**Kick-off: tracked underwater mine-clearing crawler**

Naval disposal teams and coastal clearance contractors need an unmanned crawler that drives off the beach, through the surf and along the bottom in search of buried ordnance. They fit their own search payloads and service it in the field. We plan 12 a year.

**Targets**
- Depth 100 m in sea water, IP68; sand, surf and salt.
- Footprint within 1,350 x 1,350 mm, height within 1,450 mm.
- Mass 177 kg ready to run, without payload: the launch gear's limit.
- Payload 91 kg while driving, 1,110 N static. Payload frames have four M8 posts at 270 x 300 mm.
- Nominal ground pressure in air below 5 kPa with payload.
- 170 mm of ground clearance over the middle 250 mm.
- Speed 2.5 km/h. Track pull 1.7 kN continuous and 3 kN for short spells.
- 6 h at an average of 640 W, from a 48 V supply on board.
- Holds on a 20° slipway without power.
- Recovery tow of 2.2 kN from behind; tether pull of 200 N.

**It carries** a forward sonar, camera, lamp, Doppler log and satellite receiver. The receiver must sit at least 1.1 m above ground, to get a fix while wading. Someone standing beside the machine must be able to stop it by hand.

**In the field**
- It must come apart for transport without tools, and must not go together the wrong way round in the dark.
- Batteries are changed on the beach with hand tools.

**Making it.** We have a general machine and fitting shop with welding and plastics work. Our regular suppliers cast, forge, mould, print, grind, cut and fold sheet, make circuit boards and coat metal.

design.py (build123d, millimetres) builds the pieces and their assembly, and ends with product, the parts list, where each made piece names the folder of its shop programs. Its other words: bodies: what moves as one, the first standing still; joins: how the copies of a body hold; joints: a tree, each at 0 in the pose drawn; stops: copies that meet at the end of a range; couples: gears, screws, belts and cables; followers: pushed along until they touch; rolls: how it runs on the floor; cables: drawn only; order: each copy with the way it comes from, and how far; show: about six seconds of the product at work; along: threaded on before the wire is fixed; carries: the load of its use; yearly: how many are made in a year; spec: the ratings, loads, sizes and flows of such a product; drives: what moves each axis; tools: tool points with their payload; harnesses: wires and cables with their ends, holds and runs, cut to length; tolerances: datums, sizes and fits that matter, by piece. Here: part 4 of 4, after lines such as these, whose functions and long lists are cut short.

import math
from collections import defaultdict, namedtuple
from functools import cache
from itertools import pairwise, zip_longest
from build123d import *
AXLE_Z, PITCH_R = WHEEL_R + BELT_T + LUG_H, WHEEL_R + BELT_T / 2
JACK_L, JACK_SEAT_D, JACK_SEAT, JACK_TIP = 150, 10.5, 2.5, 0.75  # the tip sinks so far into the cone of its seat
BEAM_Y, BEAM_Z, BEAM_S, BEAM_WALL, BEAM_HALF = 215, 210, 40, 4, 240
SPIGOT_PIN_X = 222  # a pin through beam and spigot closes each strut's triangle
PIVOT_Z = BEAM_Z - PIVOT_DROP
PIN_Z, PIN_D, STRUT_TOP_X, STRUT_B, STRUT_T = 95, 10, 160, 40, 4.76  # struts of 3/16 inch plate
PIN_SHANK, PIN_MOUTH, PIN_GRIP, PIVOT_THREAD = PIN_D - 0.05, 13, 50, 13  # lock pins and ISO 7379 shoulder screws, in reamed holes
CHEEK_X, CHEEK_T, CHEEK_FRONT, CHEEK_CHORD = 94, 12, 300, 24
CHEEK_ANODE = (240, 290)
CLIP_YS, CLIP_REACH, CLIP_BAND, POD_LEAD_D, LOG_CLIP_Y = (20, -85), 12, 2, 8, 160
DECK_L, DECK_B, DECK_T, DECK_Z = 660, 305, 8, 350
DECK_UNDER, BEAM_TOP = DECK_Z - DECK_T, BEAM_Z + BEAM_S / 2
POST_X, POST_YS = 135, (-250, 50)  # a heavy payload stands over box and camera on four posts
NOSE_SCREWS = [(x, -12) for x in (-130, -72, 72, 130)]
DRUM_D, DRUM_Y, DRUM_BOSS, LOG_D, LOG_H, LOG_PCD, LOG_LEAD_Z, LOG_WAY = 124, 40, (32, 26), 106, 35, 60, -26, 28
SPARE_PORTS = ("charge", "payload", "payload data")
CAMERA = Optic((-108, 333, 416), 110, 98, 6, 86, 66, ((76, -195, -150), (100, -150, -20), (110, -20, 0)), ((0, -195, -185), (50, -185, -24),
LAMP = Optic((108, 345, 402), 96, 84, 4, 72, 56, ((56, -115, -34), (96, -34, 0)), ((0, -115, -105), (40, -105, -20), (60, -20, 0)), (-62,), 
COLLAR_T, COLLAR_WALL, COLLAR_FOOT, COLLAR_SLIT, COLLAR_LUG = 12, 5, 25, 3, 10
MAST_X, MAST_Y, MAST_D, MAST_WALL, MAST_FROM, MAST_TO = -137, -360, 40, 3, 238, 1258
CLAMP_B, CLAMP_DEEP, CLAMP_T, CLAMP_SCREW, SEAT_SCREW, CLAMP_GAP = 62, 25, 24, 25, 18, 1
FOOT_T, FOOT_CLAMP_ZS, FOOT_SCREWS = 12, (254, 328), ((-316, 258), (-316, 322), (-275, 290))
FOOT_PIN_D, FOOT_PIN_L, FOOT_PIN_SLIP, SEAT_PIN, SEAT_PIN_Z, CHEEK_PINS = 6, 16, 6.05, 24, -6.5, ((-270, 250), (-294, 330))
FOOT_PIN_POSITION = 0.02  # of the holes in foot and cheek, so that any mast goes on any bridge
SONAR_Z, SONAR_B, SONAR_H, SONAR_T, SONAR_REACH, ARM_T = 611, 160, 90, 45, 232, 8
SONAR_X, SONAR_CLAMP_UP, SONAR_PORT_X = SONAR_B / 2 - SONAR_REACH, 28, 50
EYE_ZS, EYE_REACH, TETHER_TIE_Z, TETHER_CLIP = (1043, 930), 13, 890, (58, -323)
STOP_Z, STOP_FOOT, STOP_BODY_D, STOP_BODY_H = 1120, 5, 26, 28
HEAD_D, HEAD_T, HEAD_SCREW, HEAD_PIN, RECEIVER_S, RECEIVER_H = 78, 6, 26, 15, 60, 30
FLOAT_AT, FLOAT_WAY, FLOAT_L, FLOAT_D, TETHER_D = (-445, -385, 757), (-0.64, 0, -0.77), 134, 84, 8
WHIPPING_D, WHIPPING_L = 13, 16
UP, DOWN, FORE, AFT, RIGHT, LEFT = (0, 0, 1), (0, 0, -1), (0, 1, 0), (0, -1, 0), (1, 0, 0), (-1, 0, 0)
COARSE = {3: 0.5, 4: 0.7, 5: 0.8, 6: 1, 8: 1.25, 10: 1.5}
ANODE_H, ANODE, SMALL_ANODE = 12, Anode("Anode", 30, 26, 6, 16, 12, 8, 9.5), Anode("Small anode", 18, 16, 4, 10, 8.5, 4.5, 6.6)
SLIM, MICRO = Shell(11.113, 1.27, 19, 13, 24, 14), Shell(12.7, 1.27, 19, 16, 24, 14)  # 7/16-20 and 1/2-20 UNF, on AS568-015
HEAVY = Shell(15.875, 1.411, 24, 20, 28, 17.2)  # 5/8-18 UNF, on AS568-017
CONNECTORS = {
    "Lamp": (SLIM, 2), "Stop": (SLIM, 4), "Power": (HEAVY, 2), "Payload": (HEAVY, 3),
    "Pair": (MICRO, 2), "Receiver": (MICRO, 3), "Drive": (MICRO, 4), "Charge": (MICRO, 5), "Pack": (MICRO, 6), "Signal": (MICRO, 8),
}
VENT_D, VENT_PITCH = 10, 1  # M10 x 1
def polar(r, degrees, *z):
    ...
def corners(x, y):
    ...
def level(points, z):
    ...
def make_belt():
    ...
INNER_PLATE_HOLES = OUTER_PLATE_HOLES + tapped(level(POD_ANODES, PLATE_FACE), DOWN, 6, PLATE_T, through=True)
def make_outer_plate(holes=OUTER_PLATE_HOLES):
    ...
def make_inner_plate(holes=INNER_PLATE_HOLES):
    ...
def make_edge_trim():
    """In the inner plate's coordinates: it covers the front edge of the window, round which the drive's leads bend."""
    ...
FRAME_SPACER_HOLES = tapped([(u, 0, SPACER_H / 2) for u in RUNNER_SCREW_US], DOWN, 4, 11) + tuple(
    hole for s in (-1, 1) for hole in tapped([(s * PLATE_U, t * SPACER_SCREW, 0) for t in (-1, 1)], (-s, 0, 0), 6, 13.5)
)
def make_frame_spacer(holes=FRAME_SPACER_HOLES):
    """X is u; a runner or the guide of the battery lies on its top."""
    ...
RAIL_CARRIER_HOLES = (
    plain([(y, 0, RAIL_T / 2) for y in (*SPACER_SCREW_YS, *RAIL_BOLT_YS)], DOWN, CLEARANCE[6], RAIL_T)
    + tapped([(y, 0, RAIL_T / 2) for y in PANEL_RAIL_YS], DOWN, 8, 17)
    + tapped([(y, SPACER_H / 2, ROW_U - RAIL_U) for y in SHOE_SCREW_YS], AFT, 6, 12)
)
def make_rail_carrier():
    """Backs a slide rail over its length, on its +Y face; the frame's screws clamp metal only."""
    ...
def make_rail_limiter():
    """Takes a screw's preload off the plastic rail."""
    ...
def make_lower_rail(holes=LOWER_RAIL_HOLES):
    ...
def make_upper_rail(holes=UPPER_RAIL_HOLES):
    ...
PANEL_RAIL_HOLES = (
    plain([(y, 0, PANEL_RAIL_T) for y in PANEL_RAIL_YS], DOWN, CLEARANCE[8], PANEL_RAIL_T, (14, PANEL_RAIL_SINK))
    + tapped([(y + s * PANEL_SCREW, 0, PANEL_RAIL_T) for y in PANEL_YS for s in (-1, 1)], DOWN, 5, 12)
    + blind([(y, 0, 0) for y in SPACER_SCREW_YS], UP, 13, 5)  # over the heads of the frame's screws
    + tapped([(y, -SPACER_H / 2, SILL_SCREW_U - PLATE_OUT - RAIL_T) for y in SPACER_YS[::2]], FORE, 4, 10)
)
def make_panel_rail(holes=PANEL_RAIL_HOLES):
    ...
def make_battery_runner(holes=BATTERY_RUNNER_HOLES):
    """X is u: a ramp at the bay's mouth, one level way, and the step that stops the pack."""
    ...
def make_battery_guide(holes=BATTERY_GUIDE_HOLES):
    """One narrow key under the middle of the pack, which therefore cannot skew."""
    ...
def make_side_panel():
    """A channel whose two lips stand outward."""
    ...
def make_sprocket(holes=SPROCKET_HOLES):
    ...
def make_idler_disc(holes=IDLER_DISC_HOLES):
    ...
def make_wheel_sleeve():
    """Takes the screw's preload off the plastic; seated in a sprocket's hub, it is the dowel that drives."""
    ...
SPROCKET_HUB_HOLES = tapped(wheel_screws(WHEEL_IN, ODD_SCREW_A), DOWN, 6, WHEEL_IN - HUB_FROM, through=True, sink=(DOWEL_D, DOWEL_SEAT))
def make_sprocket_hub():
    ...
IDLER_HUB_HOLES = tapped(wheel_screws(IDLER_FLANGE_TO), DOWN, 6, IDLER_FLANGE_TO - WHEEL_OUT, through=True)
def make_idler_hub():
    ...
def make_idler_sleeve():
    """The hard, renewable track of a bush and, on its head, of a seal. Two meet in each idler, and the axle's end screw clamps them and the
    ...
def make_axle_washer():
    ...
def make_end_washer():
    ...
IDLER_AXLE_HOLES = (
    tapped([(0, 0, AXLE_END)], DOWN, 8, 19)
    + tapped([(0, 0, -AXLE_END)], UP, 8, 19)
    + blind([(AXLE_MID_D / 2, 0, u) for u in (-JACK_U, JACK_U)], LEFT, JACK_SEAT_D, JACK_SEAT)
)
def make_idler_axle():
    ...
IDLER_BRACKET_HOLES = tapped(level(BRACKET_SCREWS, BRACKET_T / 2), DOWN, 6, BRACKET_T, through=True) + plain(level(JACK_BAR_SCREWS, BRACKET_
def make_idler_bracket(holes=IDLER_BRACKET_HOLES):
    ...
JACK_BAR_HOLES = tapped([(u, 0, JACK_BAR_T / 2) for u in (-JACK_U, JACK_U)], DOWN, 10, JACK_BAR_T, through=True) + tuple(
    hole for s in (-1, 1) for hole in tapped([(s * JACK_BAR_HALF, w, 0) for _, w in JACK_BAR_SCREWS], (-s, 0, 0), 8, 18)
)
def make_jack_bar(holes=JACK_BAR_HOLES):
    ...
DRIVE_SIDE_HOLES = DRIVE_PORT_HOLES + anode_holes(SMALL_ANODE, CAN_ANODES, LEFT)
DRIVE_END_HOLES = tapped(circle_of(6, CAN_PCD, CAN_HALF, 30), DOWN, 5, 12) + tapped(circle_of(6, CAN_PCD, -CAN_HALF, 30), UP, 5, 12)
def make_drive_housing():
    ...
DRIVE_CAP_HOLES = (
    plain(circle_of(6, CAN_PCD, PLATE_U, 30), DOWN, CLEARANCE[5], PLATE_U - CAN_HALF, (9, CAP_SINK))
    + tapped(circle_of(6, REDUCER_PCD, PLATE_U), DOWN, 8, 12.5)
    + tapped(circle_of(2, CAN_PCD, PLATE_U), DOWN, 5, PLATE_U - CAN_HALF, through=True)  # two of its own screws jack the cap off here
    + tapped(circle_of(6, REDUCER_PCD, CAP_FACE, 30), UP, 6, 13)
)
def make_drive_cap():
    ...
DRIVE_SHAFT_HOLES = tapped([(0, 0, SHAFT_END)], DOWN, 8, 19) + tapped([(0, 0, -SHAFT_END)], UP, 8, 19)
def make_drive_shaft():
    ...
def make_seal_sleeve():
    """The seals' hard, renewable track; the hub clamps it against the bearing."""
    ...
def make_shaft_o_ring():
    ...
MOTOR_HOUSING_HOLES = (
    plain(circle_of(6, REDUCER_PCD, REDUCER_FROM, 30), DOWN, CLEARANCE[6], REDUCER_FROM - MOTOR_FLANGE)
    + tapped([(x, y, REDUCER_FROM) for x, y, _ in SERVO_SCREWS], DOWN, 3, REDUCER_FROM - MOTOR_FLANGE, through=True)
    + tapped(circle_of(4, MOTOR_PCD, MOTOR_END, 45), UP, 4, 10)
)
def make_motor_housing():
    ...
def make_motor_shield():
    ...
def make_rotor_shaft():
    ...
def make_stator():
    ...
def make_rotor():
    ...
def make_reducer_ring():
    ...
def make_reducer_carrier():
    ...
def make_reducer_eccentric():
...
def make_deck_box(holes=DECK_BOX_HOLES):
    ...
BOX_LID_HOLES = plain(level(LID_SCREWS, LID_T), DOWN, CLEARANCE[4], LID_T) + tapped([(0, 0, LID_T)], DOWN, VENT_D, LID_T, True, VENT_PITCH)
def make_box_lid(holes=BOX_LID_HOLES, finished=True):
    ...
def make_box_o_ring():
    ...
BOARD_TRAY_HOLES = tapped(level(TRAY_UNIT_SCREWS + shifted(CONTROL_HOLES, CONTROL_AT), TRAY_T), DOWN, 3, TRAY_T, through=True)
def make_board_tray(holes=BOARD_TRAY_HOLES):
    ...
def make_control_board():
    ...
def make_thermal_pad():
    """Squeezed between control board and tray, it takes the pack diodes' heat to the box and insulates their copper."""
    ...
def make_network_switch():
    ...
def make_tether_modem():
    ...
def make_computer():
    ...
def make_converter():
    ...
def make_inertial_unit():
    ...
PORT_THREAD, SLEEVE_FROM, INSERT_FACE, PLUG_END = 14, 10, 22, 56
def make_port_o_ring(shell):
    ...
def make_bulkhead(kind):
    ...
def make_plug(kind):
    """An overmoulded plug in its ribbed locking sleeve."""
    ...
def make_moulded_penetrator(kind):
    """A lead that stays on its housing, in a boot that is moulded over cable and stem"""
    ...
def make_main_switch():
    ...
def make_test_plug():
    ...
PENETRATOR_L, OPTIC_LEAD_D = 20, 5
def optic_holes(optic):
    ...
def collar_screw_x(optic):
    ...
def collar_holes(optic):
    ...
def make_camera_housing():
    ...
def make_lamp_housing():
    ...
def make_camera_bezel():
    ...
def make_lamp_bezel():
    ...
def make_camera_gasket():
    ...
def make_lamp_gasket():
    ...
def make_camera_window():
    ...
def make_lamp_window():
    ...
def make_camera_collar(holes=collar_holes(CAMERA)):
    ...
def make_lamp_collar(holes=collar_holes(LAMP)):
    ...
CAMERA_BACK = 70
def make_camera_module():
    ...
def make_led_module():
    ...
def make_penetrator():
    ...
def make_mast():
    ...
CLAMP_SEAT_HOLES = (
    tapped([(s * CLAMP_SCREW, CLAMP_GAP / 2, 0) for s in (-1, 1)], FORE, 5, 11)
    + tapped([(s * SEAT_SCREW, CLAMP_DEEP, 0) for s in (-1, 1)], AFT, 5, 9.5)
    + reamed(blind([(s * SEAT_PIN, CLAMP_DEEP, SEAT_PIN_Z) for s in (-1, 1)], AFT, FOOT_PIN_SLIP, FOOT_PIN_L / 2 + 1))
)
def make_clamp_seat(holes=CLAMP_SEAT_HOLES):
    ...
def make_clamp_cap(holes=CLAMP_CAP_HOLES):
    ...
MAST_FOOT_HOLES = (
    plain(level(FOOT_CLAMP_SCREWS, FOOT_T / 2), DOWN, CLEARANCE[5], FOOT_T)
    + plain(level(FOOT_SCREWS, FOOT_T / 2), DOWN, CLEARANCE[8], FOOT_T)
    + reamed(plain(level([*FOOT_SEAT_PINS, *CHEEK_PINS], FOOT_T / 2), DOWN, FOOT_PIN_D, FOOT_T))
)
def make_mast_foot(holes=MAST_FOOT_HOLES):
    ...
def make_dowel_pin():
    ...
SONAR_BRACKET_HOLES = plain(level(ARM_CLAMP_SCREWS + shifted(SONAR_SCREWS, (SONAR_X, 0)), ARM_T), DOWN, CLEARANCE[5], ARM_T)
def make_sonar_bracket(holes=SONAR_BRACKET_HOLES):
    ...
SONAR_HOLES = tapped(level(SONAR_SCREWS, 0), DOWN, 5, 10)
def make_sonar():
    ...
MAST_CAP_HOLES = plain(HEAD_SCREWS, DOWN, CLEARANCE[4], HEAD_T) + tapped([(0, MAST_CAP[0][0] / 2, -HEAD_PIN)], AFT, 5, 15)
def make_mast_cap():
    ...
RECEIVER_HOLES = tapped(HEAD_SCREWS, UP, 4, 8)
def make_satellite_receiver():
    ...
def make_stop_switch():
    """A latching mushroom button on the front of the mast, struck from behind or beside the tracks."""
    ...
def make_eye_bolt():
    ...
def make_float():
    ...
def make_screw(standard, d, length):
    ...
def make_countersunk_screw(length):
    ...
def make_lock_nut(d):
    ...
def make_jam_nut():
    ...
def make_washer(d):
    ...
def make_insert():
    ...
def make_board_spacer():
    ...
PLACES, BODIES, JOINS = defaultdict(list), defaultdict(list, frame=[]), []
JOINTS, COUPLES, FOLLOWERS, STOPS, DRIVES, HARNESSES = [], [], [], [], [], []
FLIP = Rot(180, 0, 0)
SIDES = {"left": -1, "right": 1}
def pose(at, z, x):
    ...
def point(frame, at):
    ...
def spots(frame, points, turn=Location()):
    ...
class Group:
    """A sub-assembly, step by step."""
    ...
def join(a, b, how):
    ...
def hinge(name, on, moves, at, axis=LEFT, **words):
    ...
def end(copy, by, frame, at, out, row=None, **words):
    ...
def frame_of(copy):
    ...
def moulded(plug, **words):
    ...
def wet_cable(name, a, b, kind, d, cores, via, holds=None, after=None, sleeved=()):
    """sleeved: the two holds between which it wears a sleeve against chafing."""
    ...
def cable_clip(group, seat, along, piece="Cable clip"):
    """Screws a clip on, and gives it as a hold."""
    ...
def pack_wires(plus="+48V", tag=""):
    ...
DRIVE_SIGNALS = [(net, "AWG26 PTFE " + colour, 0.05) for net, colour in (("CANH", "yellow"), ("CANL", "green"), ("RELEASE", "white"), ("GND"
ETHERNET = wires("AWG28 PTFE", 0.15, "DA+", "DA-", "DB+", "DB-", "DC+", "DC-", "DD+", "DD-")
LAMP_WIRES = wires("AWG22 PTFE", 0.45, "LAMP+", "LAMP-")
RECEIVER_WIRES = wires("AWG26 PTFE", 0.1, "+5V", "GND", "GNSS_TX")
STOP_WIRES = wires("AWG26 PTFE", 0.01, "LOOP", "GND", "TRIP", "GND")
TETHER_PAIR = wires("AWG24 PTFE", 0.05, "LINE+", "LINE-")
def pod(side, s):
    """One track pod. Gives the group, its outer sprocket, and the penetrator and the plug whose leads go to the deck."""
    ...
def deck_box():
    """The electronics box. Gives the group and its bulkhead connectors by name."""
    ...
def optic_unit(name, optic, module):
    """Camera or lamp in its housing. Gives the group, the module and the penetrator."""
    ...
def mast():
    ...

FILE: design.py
def bridge():
    """Deck, beams and all that they carry. Gives the group and the deck box's bulkhead connectors by name."""
    group, nose = Group("bridge"), Group("nose")
    top, under = Pos(0, 0, DECK_Z), Pos(0, 0, DECK_UNDER)
    group.fit("Deck", under)
    optics = (("Camera", CAMERA, "Camera module"), ("Lamp", LAMP, "LED module"))
    collars = {}
    for name, optic, _ in optics:
        collars[name] = group.fit(name + " collar", [Pos(0, z, 0) * pose(optic.at, AFT, RIGHT) for z in optic.clamps], 10, UP)
        group.fit("Button screw M5x16", spots(under, collar_screws(optic), FLIP), 20)
    group.fit("Cheek", [pose((s * CHEEK_X, 0, 0), RIGHT, FORE) for s in (-1, 1)], 10, DOWN)
    group.fit("Button screw M5x16", spots(top, DECK_SCREWS), 20)
    rear, at = Group("rear beam set"), Pos(0, -BEAM_Y, BEAM_Z)
    beam = rear.fit("Rear beam", at)
    for pin in rear.fit("Key pin", spots(at, KEY_PINS), 45):
        join(pin, beam, "press")
    rear.fit("Tow eye", at * pose((0, -BEAM_S / 2, 0), AFT, RIGHT), 60)
    rear.fit("Lock nut M10", at * pose((0, BEAM_S / 2, 0), FORE, RIGHT), 20)
    group.take(rear, DOWN, 10)
    group.fit("Cross beam", Pos(0, BEAM_Y, BEAM_Z), -10)
    group.fit("Cap screw M6x16", [at for y in (-BEAM_Y, BEAM_Y) for at in spots(Pos(0, y, BEAM_TOP - BEAM_WALL), BEAM_SCREWS, FLIP)], 60)
    for t in (-1, 1):
        struts = [pose((x, y + t * (BEAM_S + STRUT_T) / 2, PIN_Z), (0, y, 0), (math.copysign(STRUT_TOP_X, x) - x, 0, PIVOT_Z - PIN_Z)) for x, y in corners(BEAM_HALF, BEAM_Y)]
        group.fit("Strut", struts, 10, (0, t, 0))  # each countersink faces the pin as it comes
    for t in (-1, 1):
        heads = [pose((s * STRUT_TOP_X, t * (BEAM_Y + BEAM_S / 2 + STRUT_T), PIVOT_Z), (0, t, 0), RIGHT) for s in (-1, 1)]
        group.fit("Shoulder screw", heads, 70)  # the struts swing on it once their pin is drawn
        shoulders = [at * Pos(0, 0, -PIN_GRIP) * FLIP for at in heads]
        group.screw_on_washers("Lock nut M8", 8, shoulders, 20)
    group.protect(ANODE, [pose((CHEEK_X + CHEEK_T / 2, *CHEEK_ANODE), RIGHT, FORE)])

    root = under * Pos(0, DECK_L / 2)
    shell = nose.fit("Nose", root)
    for insert in nose.fit("Insert", spots(root, NOSE_SCREWS), 15):
        join(insert, shell, "press")  # knurled and melted in
    nose.fit("Doppler log", root * Pos(0, DRUM_Y, LOG_TOP), -120)
    nose.fit("Cap screw M4x16", spots(root, level(LOG_SCREWS, DECK_T - 4)), 25)
    group.take(nose, FORE, 40)
    group.fit("Button screw M5x16", spots(top, DECK_NOSE_SCREWS), 20)
    group.screw_on_washers("Button screw M6x16", 6, spots(root, NOSE_STAYS, Rot(-90, 0, 0)), 25)
    clip = cable_clip(group, pose((0, LOG_CLIP_Y, DECK_UNDER), DOWN, FORE), AFT)

    box, ports = deck_box()
    group.take(box, UP, 130)
    group.fit("Button screw M5x16", spots(under, DECK_BOX_SCREWS, FLIP), 20)
    leads = {}
    for name, optic, module in optics:
        unit, *leads[name] = optic_unit(name, optic, module)
        group.take(unit, FORE, 200)
        group.fit("Cap screw M4x20", [frame_of(ring) * pose((collar_screw_x(optic), COLLAR_LUG, 0), FORE, RIGHT) for ring in collars[name]], 25)
        for ring in collars[name]:
            join(ring, name + " housing-1", "clamp")
    group.take(mast(), LEFT, 60)
    group.screw_on_washers("Button screw M8x25", 8, [pose((MAST_X + CLAMP_DEEP, y, z), LEFT, FORE) for y, z in FOOT_SCREWS], 30)
    plugs = {name: group.plug(bulkhead, "dummy" if name in SPARE_PORTS else "plug") for name, bulkhead in ports.items() if name.split()[0] not in SIDES}

    for name, optic, back, by, kind, cores in (("Camera", CAMERA, CAMERA_BACK, "JST GH 8", "8x0.14 blue PUR data cable", ETHERNET), ("Lamp", LAMP, 0, "solder", "2x0.5 black PUR cable", LAMP_WIRES)):
        (module, gland), s = leads[name], math.copysign(1, optic.at[0])
        hold = {"gland": {"by": gland, "at": point(frame_of(gland), (0, 0, 5)), "along": list(AFT), "after": module}}  # tightened once the slack is drawn out
        way = ["gland", (s * 118, 50, 395), (s * 160, -25, 385), (s * 186, -75, 388)]
        dry_end = end(module, by, frame_of(module), (0, 0, -back), DOWN, RIGHT, fitted_in_place=True)
        wet_cable(name.lower() + " lead", dry_end, moulded(plugs[name.lower()]), kind, OPTIC_LEAD_D, cores, way, hold, after=gland)
    log = end("Doppler log-1", "lead", root, (0, DRUM_Y - LOG_D / 2, LOG_LEAD_Z), AFT)
    wet_cable("log lead", log, moulded(plugs["log"]), "8x0.25 blue PUR data cable", POD_LEAD_D, ETHERNET, ["clip", (0, 40, 305), (0, -80, 255), (-12, -125, 240)], clip)
    mast_cables(plugs, cable_clip(group, pose((*TETHER_CLIP, DECK_Z), UP, AFT), AFT))
    return group, ports


TETHER_KNOT = (MAST_X - 80, FLOAT_AT[1], TETHER_TIE_Z + 65)


def bridle_leg(z):
    """From an eye to the knot. With one leg above it and one below, the knot cannot draw the tether taut behind it, whichever way the pull leads."""
    eye = Vector(MAST_X - MAST_D / 2 - EYE_REACH, MAST_Y, z)
    way = (Vector(TETHER_KNOT) - eye).normalized()
    return {"d": 5, "finish": "black fabric", "through": [["frame", list(at), list(way)] for at in (eye + way * 6, TETHER_KNOT)]}


def on_float(along):
    return ["float", list(Vector(FLOAT_AT) + Vector(FLOAT_WAY) * along), list(FLOAT_WAY)]


def mast_cables(plugs, clip):
    def tie(d, degrees, z, along=DOWN):
        x, y = polar((MAST_D + d) / 2 + 0.2, degrees)
        return {"tie": "Mast-1", "at": [MAST_X + x, MAST_Y + y, z], "along": list(along)}

    sonar = end("Sonar-1", "lead", frame_of("Sonar-1"), (SONAR_PORT_X, -SONAR_H / 2 - 30, -SONAR_T / 2), AFT)
    wet_cable("sonar lead", sonar, moulded(plugs["sonar"]), "8x0.25 black PUR data cable", 7, ETHERNET, [(-200, -320, 460), (-140, -322, 400), (-80, -305, 388)])
    receiver = end("Satellite receiver-1", "lead", Pos(MAST_X, MAST_Y, MAST_TO), (RECEIVER_S / 2, 0, HEAD_T + 6), RIGHT)
    ties = {f"t{k}": tie(4, 0, z) for k, z in enumerate((1080, 780, 480))}
    way = [(MAST_X + 68, MAST_Y, 1215), (MAST_X + 40, MAST_Y, STOP_Z), "t0", *[(MAST_X + 22, MAST_Y - 10, z) for z in EYE_ZS], "t1", (MAST_X + 37, MAST_Y, 640), "t2", (-60, -330, 395)]
    wet_cable("receiver lead", receiver, moulded(plugs["receiver"]), "3x0.25 black PUR cable", 4, RECEIVER_WIRES, way, ties)
    button = end("Stop switch-1", "lead", frame_of("Stop switch-1"), (0, STOP_BODY_D / 2, STOP_BODY_H / 2), FORE)
    ties = {f"t{k}": tie(5, degrees, z) for k, (degrees, z) in enumerate(((90, 990), (60, 745), (90, 510)))}
    way = ["t0", "t1", (MAST_X + 39, MAST_Y + 16, 640), "t2", (-160, -310, 410), (-195, -215, 390)]
    wet_cable("stop lead", button, moulded(plugs["stop"]), "4x0.25 black PUR cable", 5, STOP_WIRES, way, ties)
    shore = {"by": "open", "at": list(TETHER_KNOT), "out": list(RIGHT)}
    sleeve = {name: {"at": at, "along": [-0.21, 0, 0.98]} for name, at in (("low", [-3, -378, 510]), ("high", [-36, -378, 665]))}
    way = ["clip", (42, -370, 395), *sleeve, "tie"]
    holds = {**clip, **sleeve, "tie": tie(TETHER_D, 295, TETHER_TIE_Z, UP)}
    wet_cable("tether", moulded(plugs["tether"]), shore, "2x0.5 green PUR data cable, twisted pair in aramid braid", TETHER_D, TETHER_PAIR, way, holds, sleeved=sleeve)


def crawler():
    """The pods are pushed into the bridge's beams and pinned."""
    whole, wheels = Group("crawler"), []
    middle, ports = bridge()
    whole.steps += middle.steps
    for side, s in SIDES.items():
        group, sprocket, penetrator, pack_plug = pod(side, s)
        whole.take(group, (s, 0, 0), 90)
        wheels.append([side + " drive", sprocket])

        signal_plug, power_plug = whole.plug(ports[side + " drive"]), whole.plug(ports[side + " pack"])
        holds = [cable_clip(whole, pose((s * CHEEK_X, y, BEAM_TOP), DOWN, LEFT), (-s, 0, 0), piece) for y, piece in zip(CLIP_YS, ("Snap clip", "Cable clip"))]
        way = [(s * 345, 225, AXLE_Z + 12 * s), (s * 337, 160, AXLE_Z + 16 * s), (s * 260, 135, AXLE_Z + 20 * s), (s * 165, 45, 215), "clip", (s * 50, -20, 232)]
        wet_cable(f"{side} signal lead", moulded(penetrator), moulded(signal_plug), "4x0.5 blue PUR data cable", POD_LEAD_D, DRIVE_SIGNALS, way, holds[0], after=f"@{side} drive")
        wet_cable(f"{side} power lead", moulded(pack_plug), moulded(power_plug), "6x1.0 black PUR cable", POD_LEAD_D, pack_wires(), ["clip"], holds[1])
    for piece, x, z, proud in (("Spigot pin", SPIGOT_PIN_X, PIVOT_Z, 0), ("Lock pin", BEAM_HALF, PIN_Z, STRUT_T)):
        for t in (-1, 1):
            whole.fit(piece, [pose((s * x, t * (BEAM_Y + BEAM_S / 2 + proud), z), (0, t, 0), RIGHT) for s in (-1, 1)], 70)
    whole.fit("Float", pose(FLOAT_AT, FLOAT_WAY, FORE), 150, body="float")
    hinge("float", "frame", "float", FLOAT_AT, FLOAT_WAY, slack=True)  # it spins on the tether between two whippings
    return whole.steps, wheels


ORDER, WHEELS = crawler()

if __name__ == "__main__":
    assembly = Compound(children=[
        *[at * make_deck() for at in PLACES["Deck"]],  # Deck
        *[at * make_camera_collar() for at in PLACES["Camera collar"]],  # Camera collar
        *[at * make_lamp_collar() for at in PLACES["Lamp collar"]],  # Lamp collar
        *[at * make_cheek() for at in PLACES["Cheek"]],  # Cheek
        *[at * make_cross_beam() for at in PLACES["Cross beam"]],  # Cross beam
        *[at * make_rear_beam() for at in PLACES["Rear beam"]],  # Rear beam
        *[at * make_key_pin() for at in PLACES["Key pin"]],  # Key pin
        *[at * make_tow_eye() for at in PLACES["Tow eye"]],  # Tow eye
        *[at * make_strut() for at in PLACES["Strut"]],  # Strut
        *[at * make_anode(ANODE) for at in PLACES["Anode"]],  # Anode
        *[at * make_anode(SMALL_ANODE) for at in PLACES["Small anode"]],  # Small anode
        *[at * make_nose() for at in PLACES["Nose"]],  # Nose
        *[at * make_insert() for at in PLACES["Insert"]],  # Insert
        *[at * make_doppler_log() for at in PLACES["Doppler log"]],  # Doppler log
        *[at * make_washer(6) for at in PLACES["Washer M6"]],  # Washer M6
        *[at * make_cable_clip() for at in PLACES["Cable clip"]],  # Cable clip
        *[at * make_snap_clip() for at in PLACES["Snap clip"]],  # Snap clip
        *[at * make_deck_box() for at in PLACES["Deck box"]],  # Deck box
        *[at * make_port_o_ring(MICRO) for at in PLACES["Port O-ring"]],  # Port O-ring
        *[at * make_port_o_ring(HEAVY) for at in PLACES["Power O-ring"]],  # Power O-ring
        *[at * make_bulkhead("Power") for at in PLACES["Power bulkhead"]],  # Power bulkhead
        *[at * make_bulkhead("Payload") for at in PLACES["Payload bulkhead"]],  # Payload bulkhead
        *[at * make_bulkhead("Lamp") for at in PLACES["Lamp bulkhead"]],  # Lamp bulkhead
        *[at * make_bulkhead("Stop") for at in PLACES["Stop bulkhead"]],  # Stop bulkhead
        *[at * make_bulkhead("Pair") for at in PLACES["Pair bulkhead"]],  # Pair bulkhead
        *[at * make_bulkhead("Receiver") for at in PLACES["Receiver bulkhead"]],  # Receiver bulkhead
        *[at * make_bulkhead("Drive") for at in PLACES["Drive bulkhead"]],  # Drive bulkhead
        *[at * make_bulkhead("Charge") for at in PLACES["Charge bulkhead"]],  # Charge bulkhead
        *[at * make_bulkhead("Pack") for at in PLACES["Pack bulkhead"]],  # Pack bulkhead
        *[at * make_bulkhead("Signal") for at in PLACES["Signal bulkhead"]],  # Signal bulkhead
        *[at * make_main_switch() for at in PLACES["Main switch"]],  # Main switch
        *[at * make_stop_switch() for at in PLACES["Stop switch"]],  # Stop switch
        *[at * make_leak_probe() for at in PLACES["Leak probe"]],  # Leak probe
        *[at * make_board_tray() for at in PLACES["Board tray"]],  # Board tray
        *[at * make_network_switch() for at in PLACES["Network switch"]],  # Network switch
        *[at * make_tether_modem() for at in PLACES["Tether modem"]],  # Tether modem
        *[at * make_computer() for at in PLACES["Computer"]],  # Computer
        *[at * make_converter() for at in PLACES["Converter"]],  # Converter
        *[at * make_inertial_unit() for at in PLACES["Inertial unit"]],  # Inertial unit
        *[at * make_rail_limiter() for at in PLACES["Rail limiter"]],  # Rail limiter
        *[at * make_board_spacer() for at in PLACES["Board spacer"]],  # Board spacer
        *[at * make_thermal_pad() for at in PLACES["Thermal pad"]],  # Thermal pad
        *[at * make_control_board() for at in PLACES["Control board"]],  # Control board
        *[at * make_box_o_ring() for at in PLACES["Box O-ring"]],  # Box O-ring
        *[at * make_box_lid() for at in PLACES["Box lid"]],  # Box lid
        *[at * make_test_plug() for at in PLACES["Test plug"]],  # Test plug
        *[at * make_camera_housing() for at in PLACES["Camera housing"]],  # Camera housing
        *[at * make_penetrator() for at in PLACES["Penetrator"]],  # Penetrator
        *[at * make_camera_module() for at in PLACES["Camera module"]],  # Camera module
        *[at * make_camera_gasket() for at in PLACES["Camera gasket"]],  # Camera gasket
        *[at * make_camera_window() for at in PLACES["Camera window"]],  # Camera window
        *[at * make_camera_bezel() for at in PLACES["Camera bezel"]],  # Camera bezel
        *[at * make_lamp_housing() for at in PLACES["Lamp housing"]],  # Lamp housing
        *[at * make_led_module() for at in PLACES["LED module"]],  # LED module
        *[at * make_lamp_gasket() for at in PLACES["Lamp gasket"]],  # Lamp gasket
        *[at * make_lamp_window() for at in PLACES["Lamp window"]],  # Lamp window
        *[at * make_lamp_bezel() for at in PLACES["Lamp bezel"]],  # Lamp bezel
        *[at * make_mast_foot() for at in PLACES["Mast foot"]],  # Mast foot
        *[at * make_clamp_seat() for at in PLACES["Clamp seat"]],  # Clamp seat
        *[at * make_mast() for at in PLACES["Mast"]],  # Mast
        *[at * make_clamp_cap() for at in PLACES["Clamp cap"]],  # Clamp cap
        *[at * make_sonar_bracket() for at in PLACES["Sonar bracket"]],  # Sonar bracket
        *[at * make_sonar() for at in PLACES["Sonar"]],  # Sonar
        *[at * make_eye_bolt() for at in PLACES["Eye bolt"]],  # Eye bolt
        *[at * make_mast_cap() for at in PLACES["Mast cap"]],  # Mast cap
        *[at * make_satellite_receiver() for at in PLACES["Satellite receiver"]],  # Satellite receiver
        *[at * make_washer(8) for at in PLACES["Washer M8"]],  # Washer M8
        *[at * make_plug("Power") for at in PLACES["Power plug"]],  # Power plug
        *[at * make_plug("Lamp") for at in PLACES["Lamp plug"]],  # Lamp plug
        *[at * make_plug("Stop") for at in PLACES["Stop plug"]],  # Stop plug
        *[at * make_plug("Pair") for at in PLACES["Pair plug"]],  # Pair plug
        *[at * make_plug("Receiver") for at in PLACES["Receiver plug"]],  # Receiver plug
        *[at * make_plug("Drive") for at in PLACES["Drive plug"]],  # Drive plug
        *[at * make_plug("Pack") for at in PLACES["Pack plug"]],  # Pack plug
        *[at * make_plug("Signal") for at in PLACES["Signal plug"]],  # Signal plug
        *[at * make_plug("Payload") for at in PLACES["Payload dummy"]],  # Payload dummy
        *[at * make_plug("Charge") for at in PLACES["Charge dummy"]],  # Charge dummy
        *[at * make_plug("Signal") for at in PLACES["Signal dummy"]],  # Signal dummy
        *[at * make_inner_plate() for at in PLACES["Inner plate"]],  # Inner plate
        *[at * make_bridge_socket() for at in PLACES["Bridge socket"]],  # Bridge socket
        *[at * make_rear_socket() for at in PLACES["Rear socket"]],  # Rear socket
        *[at * make_frame_spacer() for at in PLACES["Frame spacer"]],  # Frame spacer
        *[at * make_rail_carrier() for at in PLACES["Rail carrier"]],  # Rail carrier
        *[at * make_lower_rail() for at in PLACES["Lower rail"]],  # Lower rail
        *[at * make_upper_rail() for at in PLACES["Upper rail"]],  # Upper rail
        *[at * make_drive_cap() for at in PLACES["Drive cap"]],  # Drive cap
        *[at * make_cap_o_ring() for at in PLACES["Cap O-ring"]],  # Cap O-ring
        *[at * make_shaft_seal() for at in PLACES["Shaft seal"]],  # Shaft seal
        *[at * make_shaft_bearing_outer() for at in PLACES["Shaft bearing outer"]],  # Shaft bearing outer
        *[at * make_shaft_bearing_inner() for at in PLACES["Shaft bearing inner"]],  # Shaft bearing inner
        *[at * make_drive_shaft() for at in PLACES["Drive shaft"]],  # Drive shaft
        *[at * make_shaft_o_ring() for at in PLACES["Shaft O-ring"]],  # Shaft O-ring
        *[at * make_seal_sleeve() for at in PLACES["Seal sleeve"]],  # Seal sleeve
        *[at * make_reducer_key() for at in PLACES["Reducer key"]],  # Reducer key
        *[at * make_reducer_ring() for at in PLACES["Reducer ring"]],  # Reducer ring
        *[at * make_reducer_carrier() for at in PLACES["Reducer carrier"]],  # Reducer carrier
        *[at * make_reducer_eccentric() for at in PLACES["Reducer eccentric"]],  # Reducer eccentric
        *[at * make_motor_housing() for at in PLACES["Motor housing"]],  # Motor housing
        *[at * make_motor_shield() for at in PLACES["Motor shield"]],  # Motor shield
        *[at * make_rotor_shaft() for at in PLACES["Rotor shaft"]],  # Rotor shaft
        *[at * make_rotor_bearing_outer() for at in PLACES["Rotor bearing outer"]],  # Rotor bearing outer
        *[at * make_rotor_bearing_inner() for at in PLACES["Rotor bearing inner"]],  # Rotor bearing inner
        *[at * make_stator() for at in PLACES["Stator"]],  # Stator
        *[at * make_rotor() for at in PLACES["Rotor"]],  # Rotor
        *[at * make_rotor_key() for at in PLACES["Rotor key"]],  # Rotor key
        *[at * make_brake_body() for at in PLACES["Brake body"]],  # Brake body
        *[at * make_brake_hub() for at in PLACES["Brake hub"]],  # Brake hub
        *[at * make_encoder_ring() for at in PLACES["Encoder ring"]],  # Encoder ring
        *[at * make_encoder_reader() for at in PLACES["Encoder reader"]],  # Encoder reader
        *[at * make_servo_drive() for at in PLACES["Servo drive"]],  # Servo drive
        *[at * make_drive_housing() for at in PLACES["Drive housing"]],  # Drive housing
        *[at * make_moulded_penetrator("Power") for at in PLACES["Power penetrator"]],  # Power penetrator
        *[at * make_moulded_penetrator("Drive") for at in PLACES["Drive penetrator"]],  # Drive penetrator
        *[at * make_jack_bar() for at in PLACES["Jack bar"]],  # Jack bar
        *[at * make_idler_axle() for at in PLACES["Idler axle"]],  # Idler axle
        *[at * make_idler_bracket() for at in PLACES["Idler bracket"]],  # Idler bracket
        *[at * make_outer_plate() for at in PLACES["Outer plate"]],  # Outer plate
        *[at * make_panel_rail() for at in PLACES["Panel rail"]],  # Panel rail
        *[at * make_battery_runner() for at in PLACES["Battery runner"]],  # Battery runner
        *[at * make_battery_guide() for at in PLACES["Battery guide"]],  # Battery guide
        *[at * make_hub_key() for at in PLACES["Hub key"]],  # Hub key
        *[at * make_sprocket_hub() for at in PLACES["Sprocket hub"]],  # Sprocket hub
        *[at * make_sprocket() for at in PLACES["Sprocket"]],  # Sprocket
        *[at * make_wheel_sleeve() for at in PLACES["Wheel sleeve"]],  # Wheel sleeve
        *[at * make_idler_hub() for at in PLACES["Idler hub"]],  # Idler hub
        *[at * make_idler_bush() for at in PLACES["Idler bush"]],  # Idler bush
        *[at * make_idler_seal() for at in PLACES["Idler seal"]],  # Idler seal
        *[at * make_idler_sleeve() for at in PLACES["Idler sleeve"]],  # Idler sleeve
        *[at * make_axle_washer() for at in PLACES["Washer M24"]],  # Washer M24
        *[at * make_idler_disc() for at in PLACES["Idler disc"]],  # Idler disc
        *[at * make_end_washer() for at in PLACES["End washer"]],  # End washer
        *[at * make_belt() for at in PLACES["Belt"]],  # Belt
        *[at * make_battery_case() for at in PLACES["Battery case"]],  # Battery case
        *[at * make_cell_pad() for at in PLACES["Cell pad"]],  # Cell pad
        *[at * make_cell_stack() for at in PLACES["Cell stack"]],  # Cell stack
        *[at * make_battery_shelf() for at in PLACES["Battery shelf"]],  # Battery shelf
        *[at * make_pack_fuse() for at in PLACES["Pack fuse"]],  # Pack fuse
        *[at * make_contactor() for at in PLACES["Contactor"]],  # Contactor
        *[at * make_monitor_board() for at in PLACES["Monitor board"]],  # Monitor board
        *[at * make_battery_o_ring() for at in PLACES["Battery O-ring"]],  # Battery O-ring
        *[at * make_battery_lid() for at in PLACES["Battery lid"]],  # Battery lid
        *[at * make_battery_handle() for at in PLACES["Battery handle"]],  # Battery handle
        *[at * make_buffer() for at in PLACES["Buffer"]],  # Buffer
        *[at * make_edge_trim() for at in PLACES["Edge trim"]],  # Edge trim
        *[at * make_test_plug() for at in PLACES["Relief valve"]],  # Relief valve
        *[at * make_side_panel() for at in PLACES["Side panel"]],  # Side panel
        *[at * make_lock_pin(PIN_GRIP) for at in PLACES["Lock pin"]],  # Lock pin
        *[at * make_lock_pin(BEAM_S) for at in PLACES["Spigot pin"]],  # Spigot pin
        *[at * make_shoulder_screw() for at in PLACES["Shoulder screw"]],  # Shoulder screw
        *[at * make_dowel_pin() for at in PLACES["Dowel pin"]],  # Dowel pin
        *[at * make_float() for at in PLACES["Float"]],  # Float
        *[at * make_screw("ISO7380", 4, 10) for at in PLACES["Button screw M4x10"]],  # Button screw M4x10
        *[at * make_screw("ISO7380", 4, 20) for at in PLACES["Button screw M4x20"]],  # Button screw M4x20
        *[at * make_screw("ISO7380", 5, 12) for at in PLACES["Button screw M5x12"]],  # Button screw M5x12
        *[at * make_screw("ISO7380", 5, 16) for at in PLACES["Button screw M5x16"]],  # Button screw M5x16
        *[at * make_screw("ISO7380", 5, 20) for at in PLACES["Button screw M5x20"]],  # Button screw M5x20
        *[at * make_screw("ISO7380", 6, 16) for at in PLACES["Button screw M6x16"]],  # Button screw M6x16
        *[at * make_screw("ISO7380", 6, 20) for at in PLACES["Button screw M6x20"]],  # Button screw M6x20
        *[at * make_screw("ISO7380", 6, 25) for at in PLACES["Button screw M6x25"]],  # Button screw M6x25
        *[at * make_screw("ISO7380", 6, 50) for at in PLACES["Button screw M6x50"]],  # Button screw M6x50
        *[at * make_screw("ISO7380", 8, 20) for at in PLACES["Button screw M8x20"]],  # Button screw M8x20
        *[at * make_screw("ISO7380", 8, 25) for at in PLACES["Button screw M8x25"]],  # Button screw M8x25
        *[at * make_screw("ISO4762", 3, 10) for at in PLACES["Cap screw M3x10"]],  # Cap screw M3x10
        *[at * make_screw("ISO4762", 3, 12) for at in PLACES["Cap screw M3x12"]],  # Cap screw M3x12
        *[at * make_screw("ISO4762", 3, 8) for at in PLACES["Cap screw M3x8"]],  # Cap screw M3x8
        *[at * make_screw("ISO4762", 4, 12) for at in PLACES["Cap screw M4x12"]],  # Cap screw M4x12
        *[at * make_screw("ISO4762", 4, 16) for at in PLACES["Cap screw M4x16"]],  # Cap screw M4x16
        *[at * make_screw("ISO4762", 4, 20) for at in PLACES["Cap screw M4x20"]],  # Cap screw M4x20
        *[at * make_screw("ISO4762", 4, 30) for at in PLACES["Cap screw M4x30"]],  # Cap screw M4x30
        *[at * make_screw("ISO4762", 5, 16) for at in PLACES["Cap screw M5x16"]],  # Cap screw M5x16
        *[at * make_screw("ISO4762", 5, 25) for at in PLACES["Cap screw M5x25"]],  # Cap screw M5x25
        *[at * make_screw("ISO4762", 5, 35) for at in PLACES["Cap screw M5x35"]],  # Cap screw M5x35
        *[at * make_screw("ISO4762", 6, 16) for at in PLACES["Cap screw M6x16"]],  # Cap screw M6x16
        *[at * make_screw("ISO4762", 6, 60) for at in PLACES["Cap screw M6x60"]],  # Cap screw M6x60
        *[at * make_screw("ISO4762", 8, 40) for at in PLACES["Cap screw M8x40"]],  # Cap screw M8x40
        *[at * make_screw("ISO4762", 4, 16) for at in PLACES["Black screw"]],  # Black screw
        *[at * make_countersunk_screw(12) for at in PLACES["Countersunk screw M4x12"]],  # Countersunk screw M4x12
        *[at * make_countersunk_screw(20) for at in PLACES["Countersunk screw M4x20"]],  # Countersunk screw M4x20
        *[at * make_screw("ISO4017", 10, JACK_L) for at in PLACES["Jack screw"]],  # Jack screw
        *[at * make_jam_nut() for at in PLACES["Jam nut"]],  # Jam nut
        *[at * make_lock_nut(6) for at in PLACES["Lock nut M6"]],  # Lock nut M6
        *[at * make_lock_nut(8) for at in PLACES["Lock nut M8"]],  # Lock nut M8
        *[at * make_lock_nut(10) for at in PLACES["Lock nut M10"]],  # Lock nut M10
    ])


def threads(holes):
    return [{"male": False, "d": h.thread[0], "pitch": h.thread[1], "from": list(h.at), "to": list(Vector(h.at) + Vector(h.along) * h.thread[2])} for h in holes if h.thread]


def stud(d, pitch, start, stop, male=True):
    return [{"male": male, "d": d, "pitch": pitch, "from": [0, 0, start], "to": [0, 0, stop]}]


def made(material, finish, pieces):
    return {name: {"folder": name.lower().replace(" ", "_"), "material": material, "finish": finish, **({"threads": threads(holes)} if threads(holes) else {})} for name, holes in pieces.items()}


def dowelled(face):
    """The mast's two dowel holes, from the face on which foot and cheek meet."""
    holes = [[*at, 0] for at in CHEEK_PINS]
    between = [sum(pair) / 2 for pair in zip(*CHEEK_PINS)]
    return {"general": "ISO 2768-mK", "datums": [[*between, face], *holes], "features": [{"at": at, "size": "H7", "position": FOOT_PIN_POSITION} for at in holes]}


def bought(name, material, finish, grams, **words):
    return {"bought": name, "material": material, "finish": finish, "grams": grams, **words}


ALUMINIUM, STAINLESS, BLACK, BRIGHT = "aluminium 6061-T6", "stainless steel 316", "black anodised", "stainless steel"
TRACK = "rubber snowmobile track belt 381 wide, 37 pitches of 72.5, glass-fibre rods, stainless clips"

MOTOR = "frameless brushless motor 85 x 30, bore 51, 48 V, 970 W, 3.1 N m at 3000 rpm, 5.4 N m peak"
REDUCER = "hollow-shaft cycloidal reducer 140, 59 to 1, 85 % efficient, 150 N m rated, 300 N m peak"
BRAKE = "hollow spring-applied brake 3 N m, 48 V, 12 W, bore 43, 103 x 15"
SHAFT_BEARING, ROTOR_BEARING = "ball bearing 6206-2RS, 30 x 62 x 16", "ball bearing 6809-2Z, 45 x 58 x 7"


def connectors():
    pieces = {}
    for kind, (shell, count) in CONNECTORS.items():
        size, amps, grams = {SLIM: ("7/16-20", 5, (38, 25)), MICRO: ("1/2-20", 10, (45, 25)), HEAVY: ("5/8-18", 50, (75, 40))}[shell]
        sleeve, colour = (shell.body, 1.5, SLEEVE_FROM, INSERT_FACE), "black" if kind in ("Receiver", "Stop") else "#a8202c"
        stem = stud(shell.d, shell.pitch, 0, -PORT_THREAD)
        pieces[kind + " bulkhead"] = bought(f"wet-mate bulkhead connector {size}, {count} contacts, {amps} A, 300 V", STAINLESS, BRIGHT, grams[0], threads=stem + stud(*sleeve))
        pieces[kind + " penetrator"] = bought(f"cable penetrator gland {size}, moulded on its lead, {count} cores, {amps} A, 300 V", STAINLESS, "black rubber", grams[0], threads=stem)
        for sort, name in (("plug", "cable plug"), ("dummy", "dummy plug")):
            pieces[f"{kind} {sort}"] = bought(f"wet-mate {name}, {count} contacts, {amps} A, with locking sleeve", "acetal (POM)", colour + " plastic", grams[1], threads=stud(*sleeve, male=False))
    return {name: piece for name, piece in pieces.items() if name in PLACES}


# Rails:
#   DRIVE, 48 V, 20 A rated and 35 A peak a side: cells, 25 A time-lag fuse, contactor, 50 A connector and 6 mm2 lead, servo drive, motor phases.
#   The same servo drive reads the encoder and the can's leak probe, and lifts the brake (0.25 A) while it has RELEASE and is fed.
#   Hotel, 48 V, 7 A: cells, 10 A fuse that breaks 10 kA and high-side switch on each monitor board, power lead, diodes and a further switch on the control board.
#   One pole of the main switch grounds ON and so closes the packs' switches; the other grounds WAKE and closes the control board's.
#   ON needs a metal contact: switched off or unplugged, a pack's power contacts are dead, wet or dry. The precharge path has a diode and cannot feed back.
#   A two-channel 7 A charger on the charge port grounds DOCK. That closes the packs' switches only, and holds the stop circuit tripped.
#   +48V: fused for the network switch (2 A), the computer and stop circuit (1 A), the lamp (1 A) and the converter (7.5 A); each fuse breaks 1 kA or more.
#   Camera, sonar, Doppler log and tether modem take power and data from the network switch, which also takes payload data. The inertial unit hangs on the computer.
#   +24V, 10.4 A: converter with remote off, payload connector. +5V, 0.5 A: module on the control board, for the watchdog, the stop latches and the satellite receiver.
#   Stop: two switches in series give ENABLE, each behind its own latch, the first only while the watchdog pulses. The button's NC contact clears one latch and its
#   NO contact the other; so does a cut or flooded lead. The watchdog reads both contacts and both switches back, and arms the latches only on the operator's command.
#   ENABLE precharges both idle servo drives for 1.5 s and closes each contactor once its drive is charged; RELEASE follows after 2 s.
#   When ENABLE falls, RELEASE falls with it and the brakes close, and the contactors open within a second.
#   CAN reaches the drives by the signal leads. The box's leak probe goes to the watchdog; a pack's two probes short its thermistor line.
product = {
    "name": "Amphibious tracked mine-clearing crawler",
    "yearly": 12,
    "pieces": {
        **made(ALUMINIUM, BLACK, {
            "Inner plate": INNER_PLATE_HOLES, "Outer plate": (), "Frame spacer": FRAME_SPACER_HOLES, "Rail carrier": RAIL_CARRIER_HOLES, "Panel rail": PANEL_RAIL_HOLES,
            "Idler bracket": IDLER_BRACKET_HOLES, "Jack bar": JACK_BAR_HOLES, "Drive housing": DRIVE_SIDE_HOLES + DRIVE_END_HOLES, "Drive cap": DRIVE_CAP_HOLES,
            "Battery case": BATTERY_CASE_HOLES, "Battery lid": BATTERY_LID_HOLES + PACK_PORT_HOLES, "Battery handle": (),
            "Bridge socket": BRIDGE_SOCKET_HOLES, "Rear socket": BRIDGE_SOCKET_HOLES, "Cross beam": (), "Rear beam": (), "Strut": (),
            "Cheek": CHEEK_HOLES, "Deck": DECK_HOLES, "Deck box": DECK_BOX_HOLES,
            "Camera housing": optic_holes(CAMERA), "Camera bezel": (), "Camera collar": collar_holes(CAMERA),
            "Lamp housing": optic_holes(LAMP), "Lamp bezel": (), "Lamp collar": collar_holes(LAMP),
            "Mast": (), "Clamp seat": CLAMP_SEAT_HOLES, "Clamp cap": (), "Mast foot": MAST_FOOT_HOLES, "Mast cap": MAST_CAP_HOLES, "Sonar bracket": SONAR_BRACKET_HOLES,
        }),
        **made(ALUMINIUM, "dark grey anodised", {"Box lid": BOX_LID_HOLES}),
        **made(ALUMINIUM, "aluminium", {"Motor housing": MOTOR_HOUSING_HOLES, "Motor shield": (), "Board tray": BOARD_TRAY_HOLES}),
        **made("aluminium 5052-H32", BLACK, {"Side panel": ()}),
        **made(STAINLESS, BRIGHT, {
            "Drive shaft": DRIVE_SHAFT_HOLES, "Rotor shaft": (), "Idler axle": IDLER_AXLE_HOLES, "Sprocket hub": SPROCKET_HUB_HOLES, "Idler hub": IDLER_HUB_HOLES,
            "Wheel sleeve": (), "End washer": (),
        }),
        **made(STAINLESS, "chrome", {"Seal sleeve": (), "Idler sleeve": ()}),
        **made("HDPE", "black plastic", {"Sprocket": (), "Idler disc": (), "Lower rail": (), "Upper rail": (), "Battery runner": (), "Battery guide": ()}),  # UHMW polyethylene
        **made("acetal (POM)", "black plastic", {"Battery shelf": BATTERY_SHELF_HOLES}),
        **made("PA12", "black plastic", {"Nose": ()}),
        **made("rubber NBR", "black rubber", {"Camera gasket": (), "Lamp gasket": ()}),
        **made("foam", "black foam", {"Cell pad": ()}),
        **made("FR4", "green", {"Control board": (), "Monitor board": ()}),
        "Belt": bought(TRACK, "rubber", "black rubber", 14000),
        "Stator": bought(MOTOR, "laminated silicon steel", "copper", 590),
        "Rotor": bought(MOTOR, "steel ring with neodymium magnets", "nickel", 240),
        "Reducer ring": bought(REDUCER, "alloy steel", "grey steel", 2350),
        "Reducer carrier": bought(REDUCER, "alloy steel", "bright steel", 950),
        "Reducer eccentric": bought(REDUCER, "alloy steel", "bright steel", 190),
        "Brake body": bought(BRAKE, "steel", "zinc steel", 560, threads=threads(BRAKE_HOLES)),
        "Brake hub": bought(BRAKE, "steel", "bright steel", 85),
        "Shaft bearing outer": bought(SHAFT_BEARING, "bearing steel", "bright steel", 135),
        "Shaft bearing inner": bought(SHAFT_BEARING, "bearing steel", "bright steel", 65),
        "Rotor bearing outer": bought(ROTOR_BEARING, "bearing steel", "bright steel", 25),
        "Rotor bearing inner": bought(ROTOR_BEARING, "bearing steel", "bright steel", 15),
        "Encoder ring": bought("magnetic encoder ring 60, bore 43", "steel", "grey steel", 60),
        "Encoder reader": bought("magnetic encoder reader, absolute 18 bit, 5 V", "aluminium", "black plastic", 8),
        "Servo drive": bought("miniature servo drive 60 V, 25 A, 50 A peak, isolated CAN, isolated enable input 12 to 60 V, 3 W with its encoder until enabled, brake output live only when enabled, sensor input", "aluminium", "blue plastic", 45),
        "Leak probe": bought("potted water leak probe 14 x 6, 5 V", "polyurethane", "white plastic", 1),
        "Shaft seal": bought("rotary shaft seal 35 x 47 x 7, FKM, pressure type, 25 bar, stainless spring", "rubber", "black rubber", 12),
        "Shaft O-ring": bought("O-ring 25 x 1.5, NBR", "rubber", "black rubber", 0.2),
        "Cap O-ring": bought("O-ring 152 x 3.53, NBR", "rubber", "black rubber", 6),
        "Battery O-ring": bought("O-ring 355 x 3.53, NBR", "rubber", "black rubber", 13),
        "Box O-ring": bought("O-ring 260 x 3.53, NBR", "rubber", "black rubber", 10),
        "Port O-ring": bought("O-ring 14 x 1.78, NBR", "rubber", "black rubber", 0.15),
        "Power O-ring": bought("O-ring 17.17 x 1.78, NBR", "rubber", "black rubber", 0.2),
        "Idler bush": bought("flanged plain bush 30 x 34 x 20, flange 40, plastic", "filled pa6 with solid lubricant", "dark grey plastic", 6.9),
        "Idler seal": bought("rotary shaft seal 35 x 42 x 4, NBR, rubber-cased, without spring", "rubber", "black rubber", 3),
        "Hub key": bought("parallel key DIN6885 A 8 x 7 x 36, stainless", STAINLESS, BRIGHT, 15),
        "Reducer key": bought("parallel key DIN6885 B 10 x 8 x 25, steel C45", "steel C45", "bright steel", 16),
        "Rotor key": bought("parallel key DIN6885 A 3 x 3 x 8, steel C45", "steel C45", "bright steel", 0.5),
        "Buffer": bought("rubber buffer 25 x 20, screw hole M5, EPDM, stainless washer", "rubber", "black rubber", 9.5),
        "Edge trim": bought("U-channel edge strip 12 x 12 for 8 mm plate, 117 long", "PVC", "black plastic", 10),
        "Cell stack": bought("LiFePO4 battery module 15S, 48 V, 40 Ah, with BMS protection and thermistor", "lithium cells", "blue plastic", 15500, threads=threads(STACK_HOLES)),
        "Pack fuse": bought("time-lag fuse 25 A, 58 V, breaks 2 kA, in a holder with screw terminals", "PBT-GF30", "black plastic", 45),
        "Contactor": bought("sealed contactor 60 A, 72 V, coil 48 V 2 W, with load sense lead", "PBT-GF30", "black plastic", 130),
        "Network switch": bought("embedded gigabit PoE network switch, 6 ports, 48 V, 4 W", "aluminium", "aluminium", 55),
        "Tether modem": bought("embedded long-line Ethernet modem for one twisted pair, 2 km, PoE 48 V, 3 W", "aluminium", "aluminium", 35),
        "Computer": bought("embedded computer with CAN and serial ports, 18 to 60 V, 10 W", "aluminium", BLACK, 80),
        "Converter": bought("cased quarter-brick DC converter 48 V to 24 V, 250 W", "aluminium", BLACK, 90),
        "Inertial unit": bought("inertial unit with single-axis fibre-optic gyro, 5 V, 2 W", "aluminium", "red paint", 110),
        **connectors(),
        "Main switch": bought("sealed rotary switch 1/2-20, 2 poles, gold-plated contacts, 60 V, 5 A", "aluminium", "black plastic", 35, threads=stud(MICRO.d, MICRO.pitch, 0, -PORT_THREAD)),
        "Stop switch": bought("potted subsea emergency stop button, 40 mm latching head, 1 NC and 1 NO, gold-plated contacts, 60 V, 1 A, 300 m", "acetal (POM)", "#c0281e plastic", 55),
        "Test plug": bought("vacuum test plug M10 x 1", STAINLESS, "blackened steel", 13, threads=stud(VENT_D, VENT_PITCH, 0, -7)),
        "Relief valve": bought("pressure relief valve and vacuum port M10 x 1, opens outward at 0.7 bar", STAINLESS, "blackened steel", 13, threads=stud(VENT_D, VENT_PITCH, 0, -7)),
        "Penetrator": bought("cable penetrator gland M10 x 1, for 5 mm cable", "aluminium", "#a8202c paint", 13, threads=stud(VENT_D, VENT_PITCH, 0, -10)),
        "Camera module": bought("low-light network camera module with lens, PoE 48 V, 5 W", "aluminium", "black plastic", 240),
        "LED module": bought("three-LED lamp module with driver and lenses, 48 V, 20 W", "aluminium", "aluminium", 35),
        "Camera window": bought("toughened glass disc 86 x 8", "glass", "clear", 116),
        "Lamp window": bought("toughened glass disc 72 x 8", "glass", "clear", 81),
        "Sonar": bought("forward imaging sonar, PoE 48 V, 20 W, 300 m", "aluminium", BLACK, 1200, threads=threads(SONAR_HOLES)),
        "Doppler log": bought("Doppler velocity log with pressure sensor, PoE 48 V, 4 W, 300 m", "aluminium", "black plastic", 700, threads=threads(LOG_HOLES)),
        "Satellite receiver": bought("potted satellite receiver with antenna, 5 V, 0.5 W", "polyurethane", "grey plastic", 150, threads=threads(RECEIVER_HOLES)),
        "Float": bought("oval cable float 84 x 130, bore 8", "hard PVC", "dark grey plastic", 90),
        "Eye bolt": bought("eye bolt M6 x 50, stainless A4", STAINLESS, BRIGHT, 24, threads=stud(6, 1, 0, -50)),
        "Tow eye": bought("eye bolt M10 x 55, stainless A4, 230 kg", STAINLESS, "blackened steel", 115, threads=stud(10, 1.5, 0, -TOW_SHANK)),
        "Key pin": bought("slotted spring pin ISO 8752 6 x 40, stainless", "stainless spring steel 301", BRIGHT, 5.3),
        "Lock pin": bought("ball lock pin 10 x 50, round handle, stainless, 43 kN double shear", "stainless steel 304", BRIGHT, 51),
        "Spigot pin": bought("ball lock pin 10 x 40, round handle, stainless, 43 kN double shear", "stainless steel 304", BRIGHT, 45),
        "Shoulder screw": bought("shoulder screw 10 x 50, M8, ISO 7379, stainless A4", STAINLESS, BRIGHT, 46, threads=stud(8, COARSE[8], -PIN_GRIP, -PIN_GRIP - PIVOT_THREAD)),
        "Dowel pin": {"bought": f"ISO2338 {FOOT_PIN_D}x{FOOT_PIN_L}", "material": STAINLESS, "finish": BRIGHT},
        "Anode": bought("zinc button anode 30 x 12", "zinc", "zinc", 48),
        "Small anode": bought("zinc button anode 18 x 12", "zinc", "zinc", 16),
        "Cable clip": bought("nylon P-clip 8 mm, M4", "PA6", "black plastic", 1),
        "Snap clip": bought("nylon snap-in cable clip 8 mm, M4", "PA6", "black plastic", 1),
        "Rail limiter": bought("headed compression limiter sleeve M6, 8.5 x 9, head 12.5, stainless", STAINLESS, BRIGHT, 2.8),
        "Board spacer": bought("round spacer M3 x 4, bore 3.2, outside 6, nylon", "PA6", "white plastic", 0.1),
        "Thermal pad": bought("thermal gap pad 60 x 20 x 5, 3 W/mK, 30 Shore 00, insulating, adhesive on one face", "silicone", "grey rubber", 18),
        "Insert": {"bought": "INSERT M5x8"},
        "Jack screw": {"bought": f"ISO4017 M10x{JACK_L}", "material": STAINLESS, "finish": BRIGHT},
        "Black screw": {"bought": "ISO4762 M4x16", "material": STAINLESS, "finish": "blackened steel"},
        "Jam nut": {"bought": "ISO4035 M10", "material": STAINLESS, "finish": BRIGHT},
        # A4-70; every screw without a nut is set in medium thread locker, which is not listed under joins
        **{name: {"bought": f"{standard} {name.split()[-1]}", "material": STAINLESS, "finish": BRIGHT}
           for kind, standard in (("Cap screw", "ISO4762"), ("Button screw", "ISO7380"), ("Countersunk screw", "ISO10642"), ("Lock nut", "ISO7040"), ("Washer", "ISO7089")) for name in PLACES if name.startswith(kind)},
    },
    "bodies": dict(BODIES),
    "joins": JOINS,
    "joints": JOINTS,
    "stops": STOPS,
    "couples": COUPLES,
    "followers": FOLLOWERS,
    "drives": DRIVES,
    "rolls": {"along": list(FORE), "wheels": WHEELS},
    "tools": [{"on": "Deck-1", "at": [0, sum(POST_YS) / 2, DECK_Z], "payload_kg": 91}],  # between the payload's four posts
    "carries": [{"on": ["Deck-1"], "newtons": 1110}],
    "harnesses": HARNESSES,
    "cables": [
        # The bridle that takes the tether's pull, and the tether itself: beyond the knot the same cable goes on as a cord
        *map(bridle_leg, EYE_ZS),
        *[{"d": WHIPPING_D, "finish": "black fabric", "through": [on_float(t * FLOAT_L / 2 + run) for run in sorted((0, t * WHIPPING_L))]} for t in (-1, 1)],
        {"d": TETHER_D, "finish": "#58c04a plastic", "through": [
            ["frame", list(TETHER_KNOT), list(LEFT)],
            ["frame", [-340, FLOAT_AT[1], 885], [-0.6, 0, -0.8]],
            *[on_float(t * (FLOAT_L / 2 + WHIPPING_L)) for t in (-1, 1)],
            ["frame", [-745, -560, 280], [-0.45, -0.45, -0.77]],
            ["frame", [-1045, -940, 6], [-0.6, -0.8, 0]],
        ]},
    ],
    "order": ORDER,
    "tolerances": {"Mast foot": dowelled(FOOT_T / 2), "Cheek": dowelled(-CHEEK_T / 2)},
    "show": [{"light": True, "seconds": 0.5}, {"move": {"roll": 2200}, "seconds": 3}, {"move": {"roll": 400}, "seconds": 2.5}],
    "spec": {
        "size": [1219, 1219, None],
        "grams": 177000,
        "volts": 48,
        "watts": 640,
        "run_hours": 6,
        "ip": 68,  # 100 m of sea water: 10 bar on every housing from outside
        "loads": [
            *[{"joint": side + " drive", "newton_metres": 250} for side in SIDES],
            {"on": "Eye bolt-1", "newtons": 200, "way": list(AFT)},
            {"on": "Eye bolt-2", "newtons": 200, "way": list(UP)},
            {"on": "Tow eye-1", "newtons": 2200, "way": list(AFT)},
        ],
    },
}
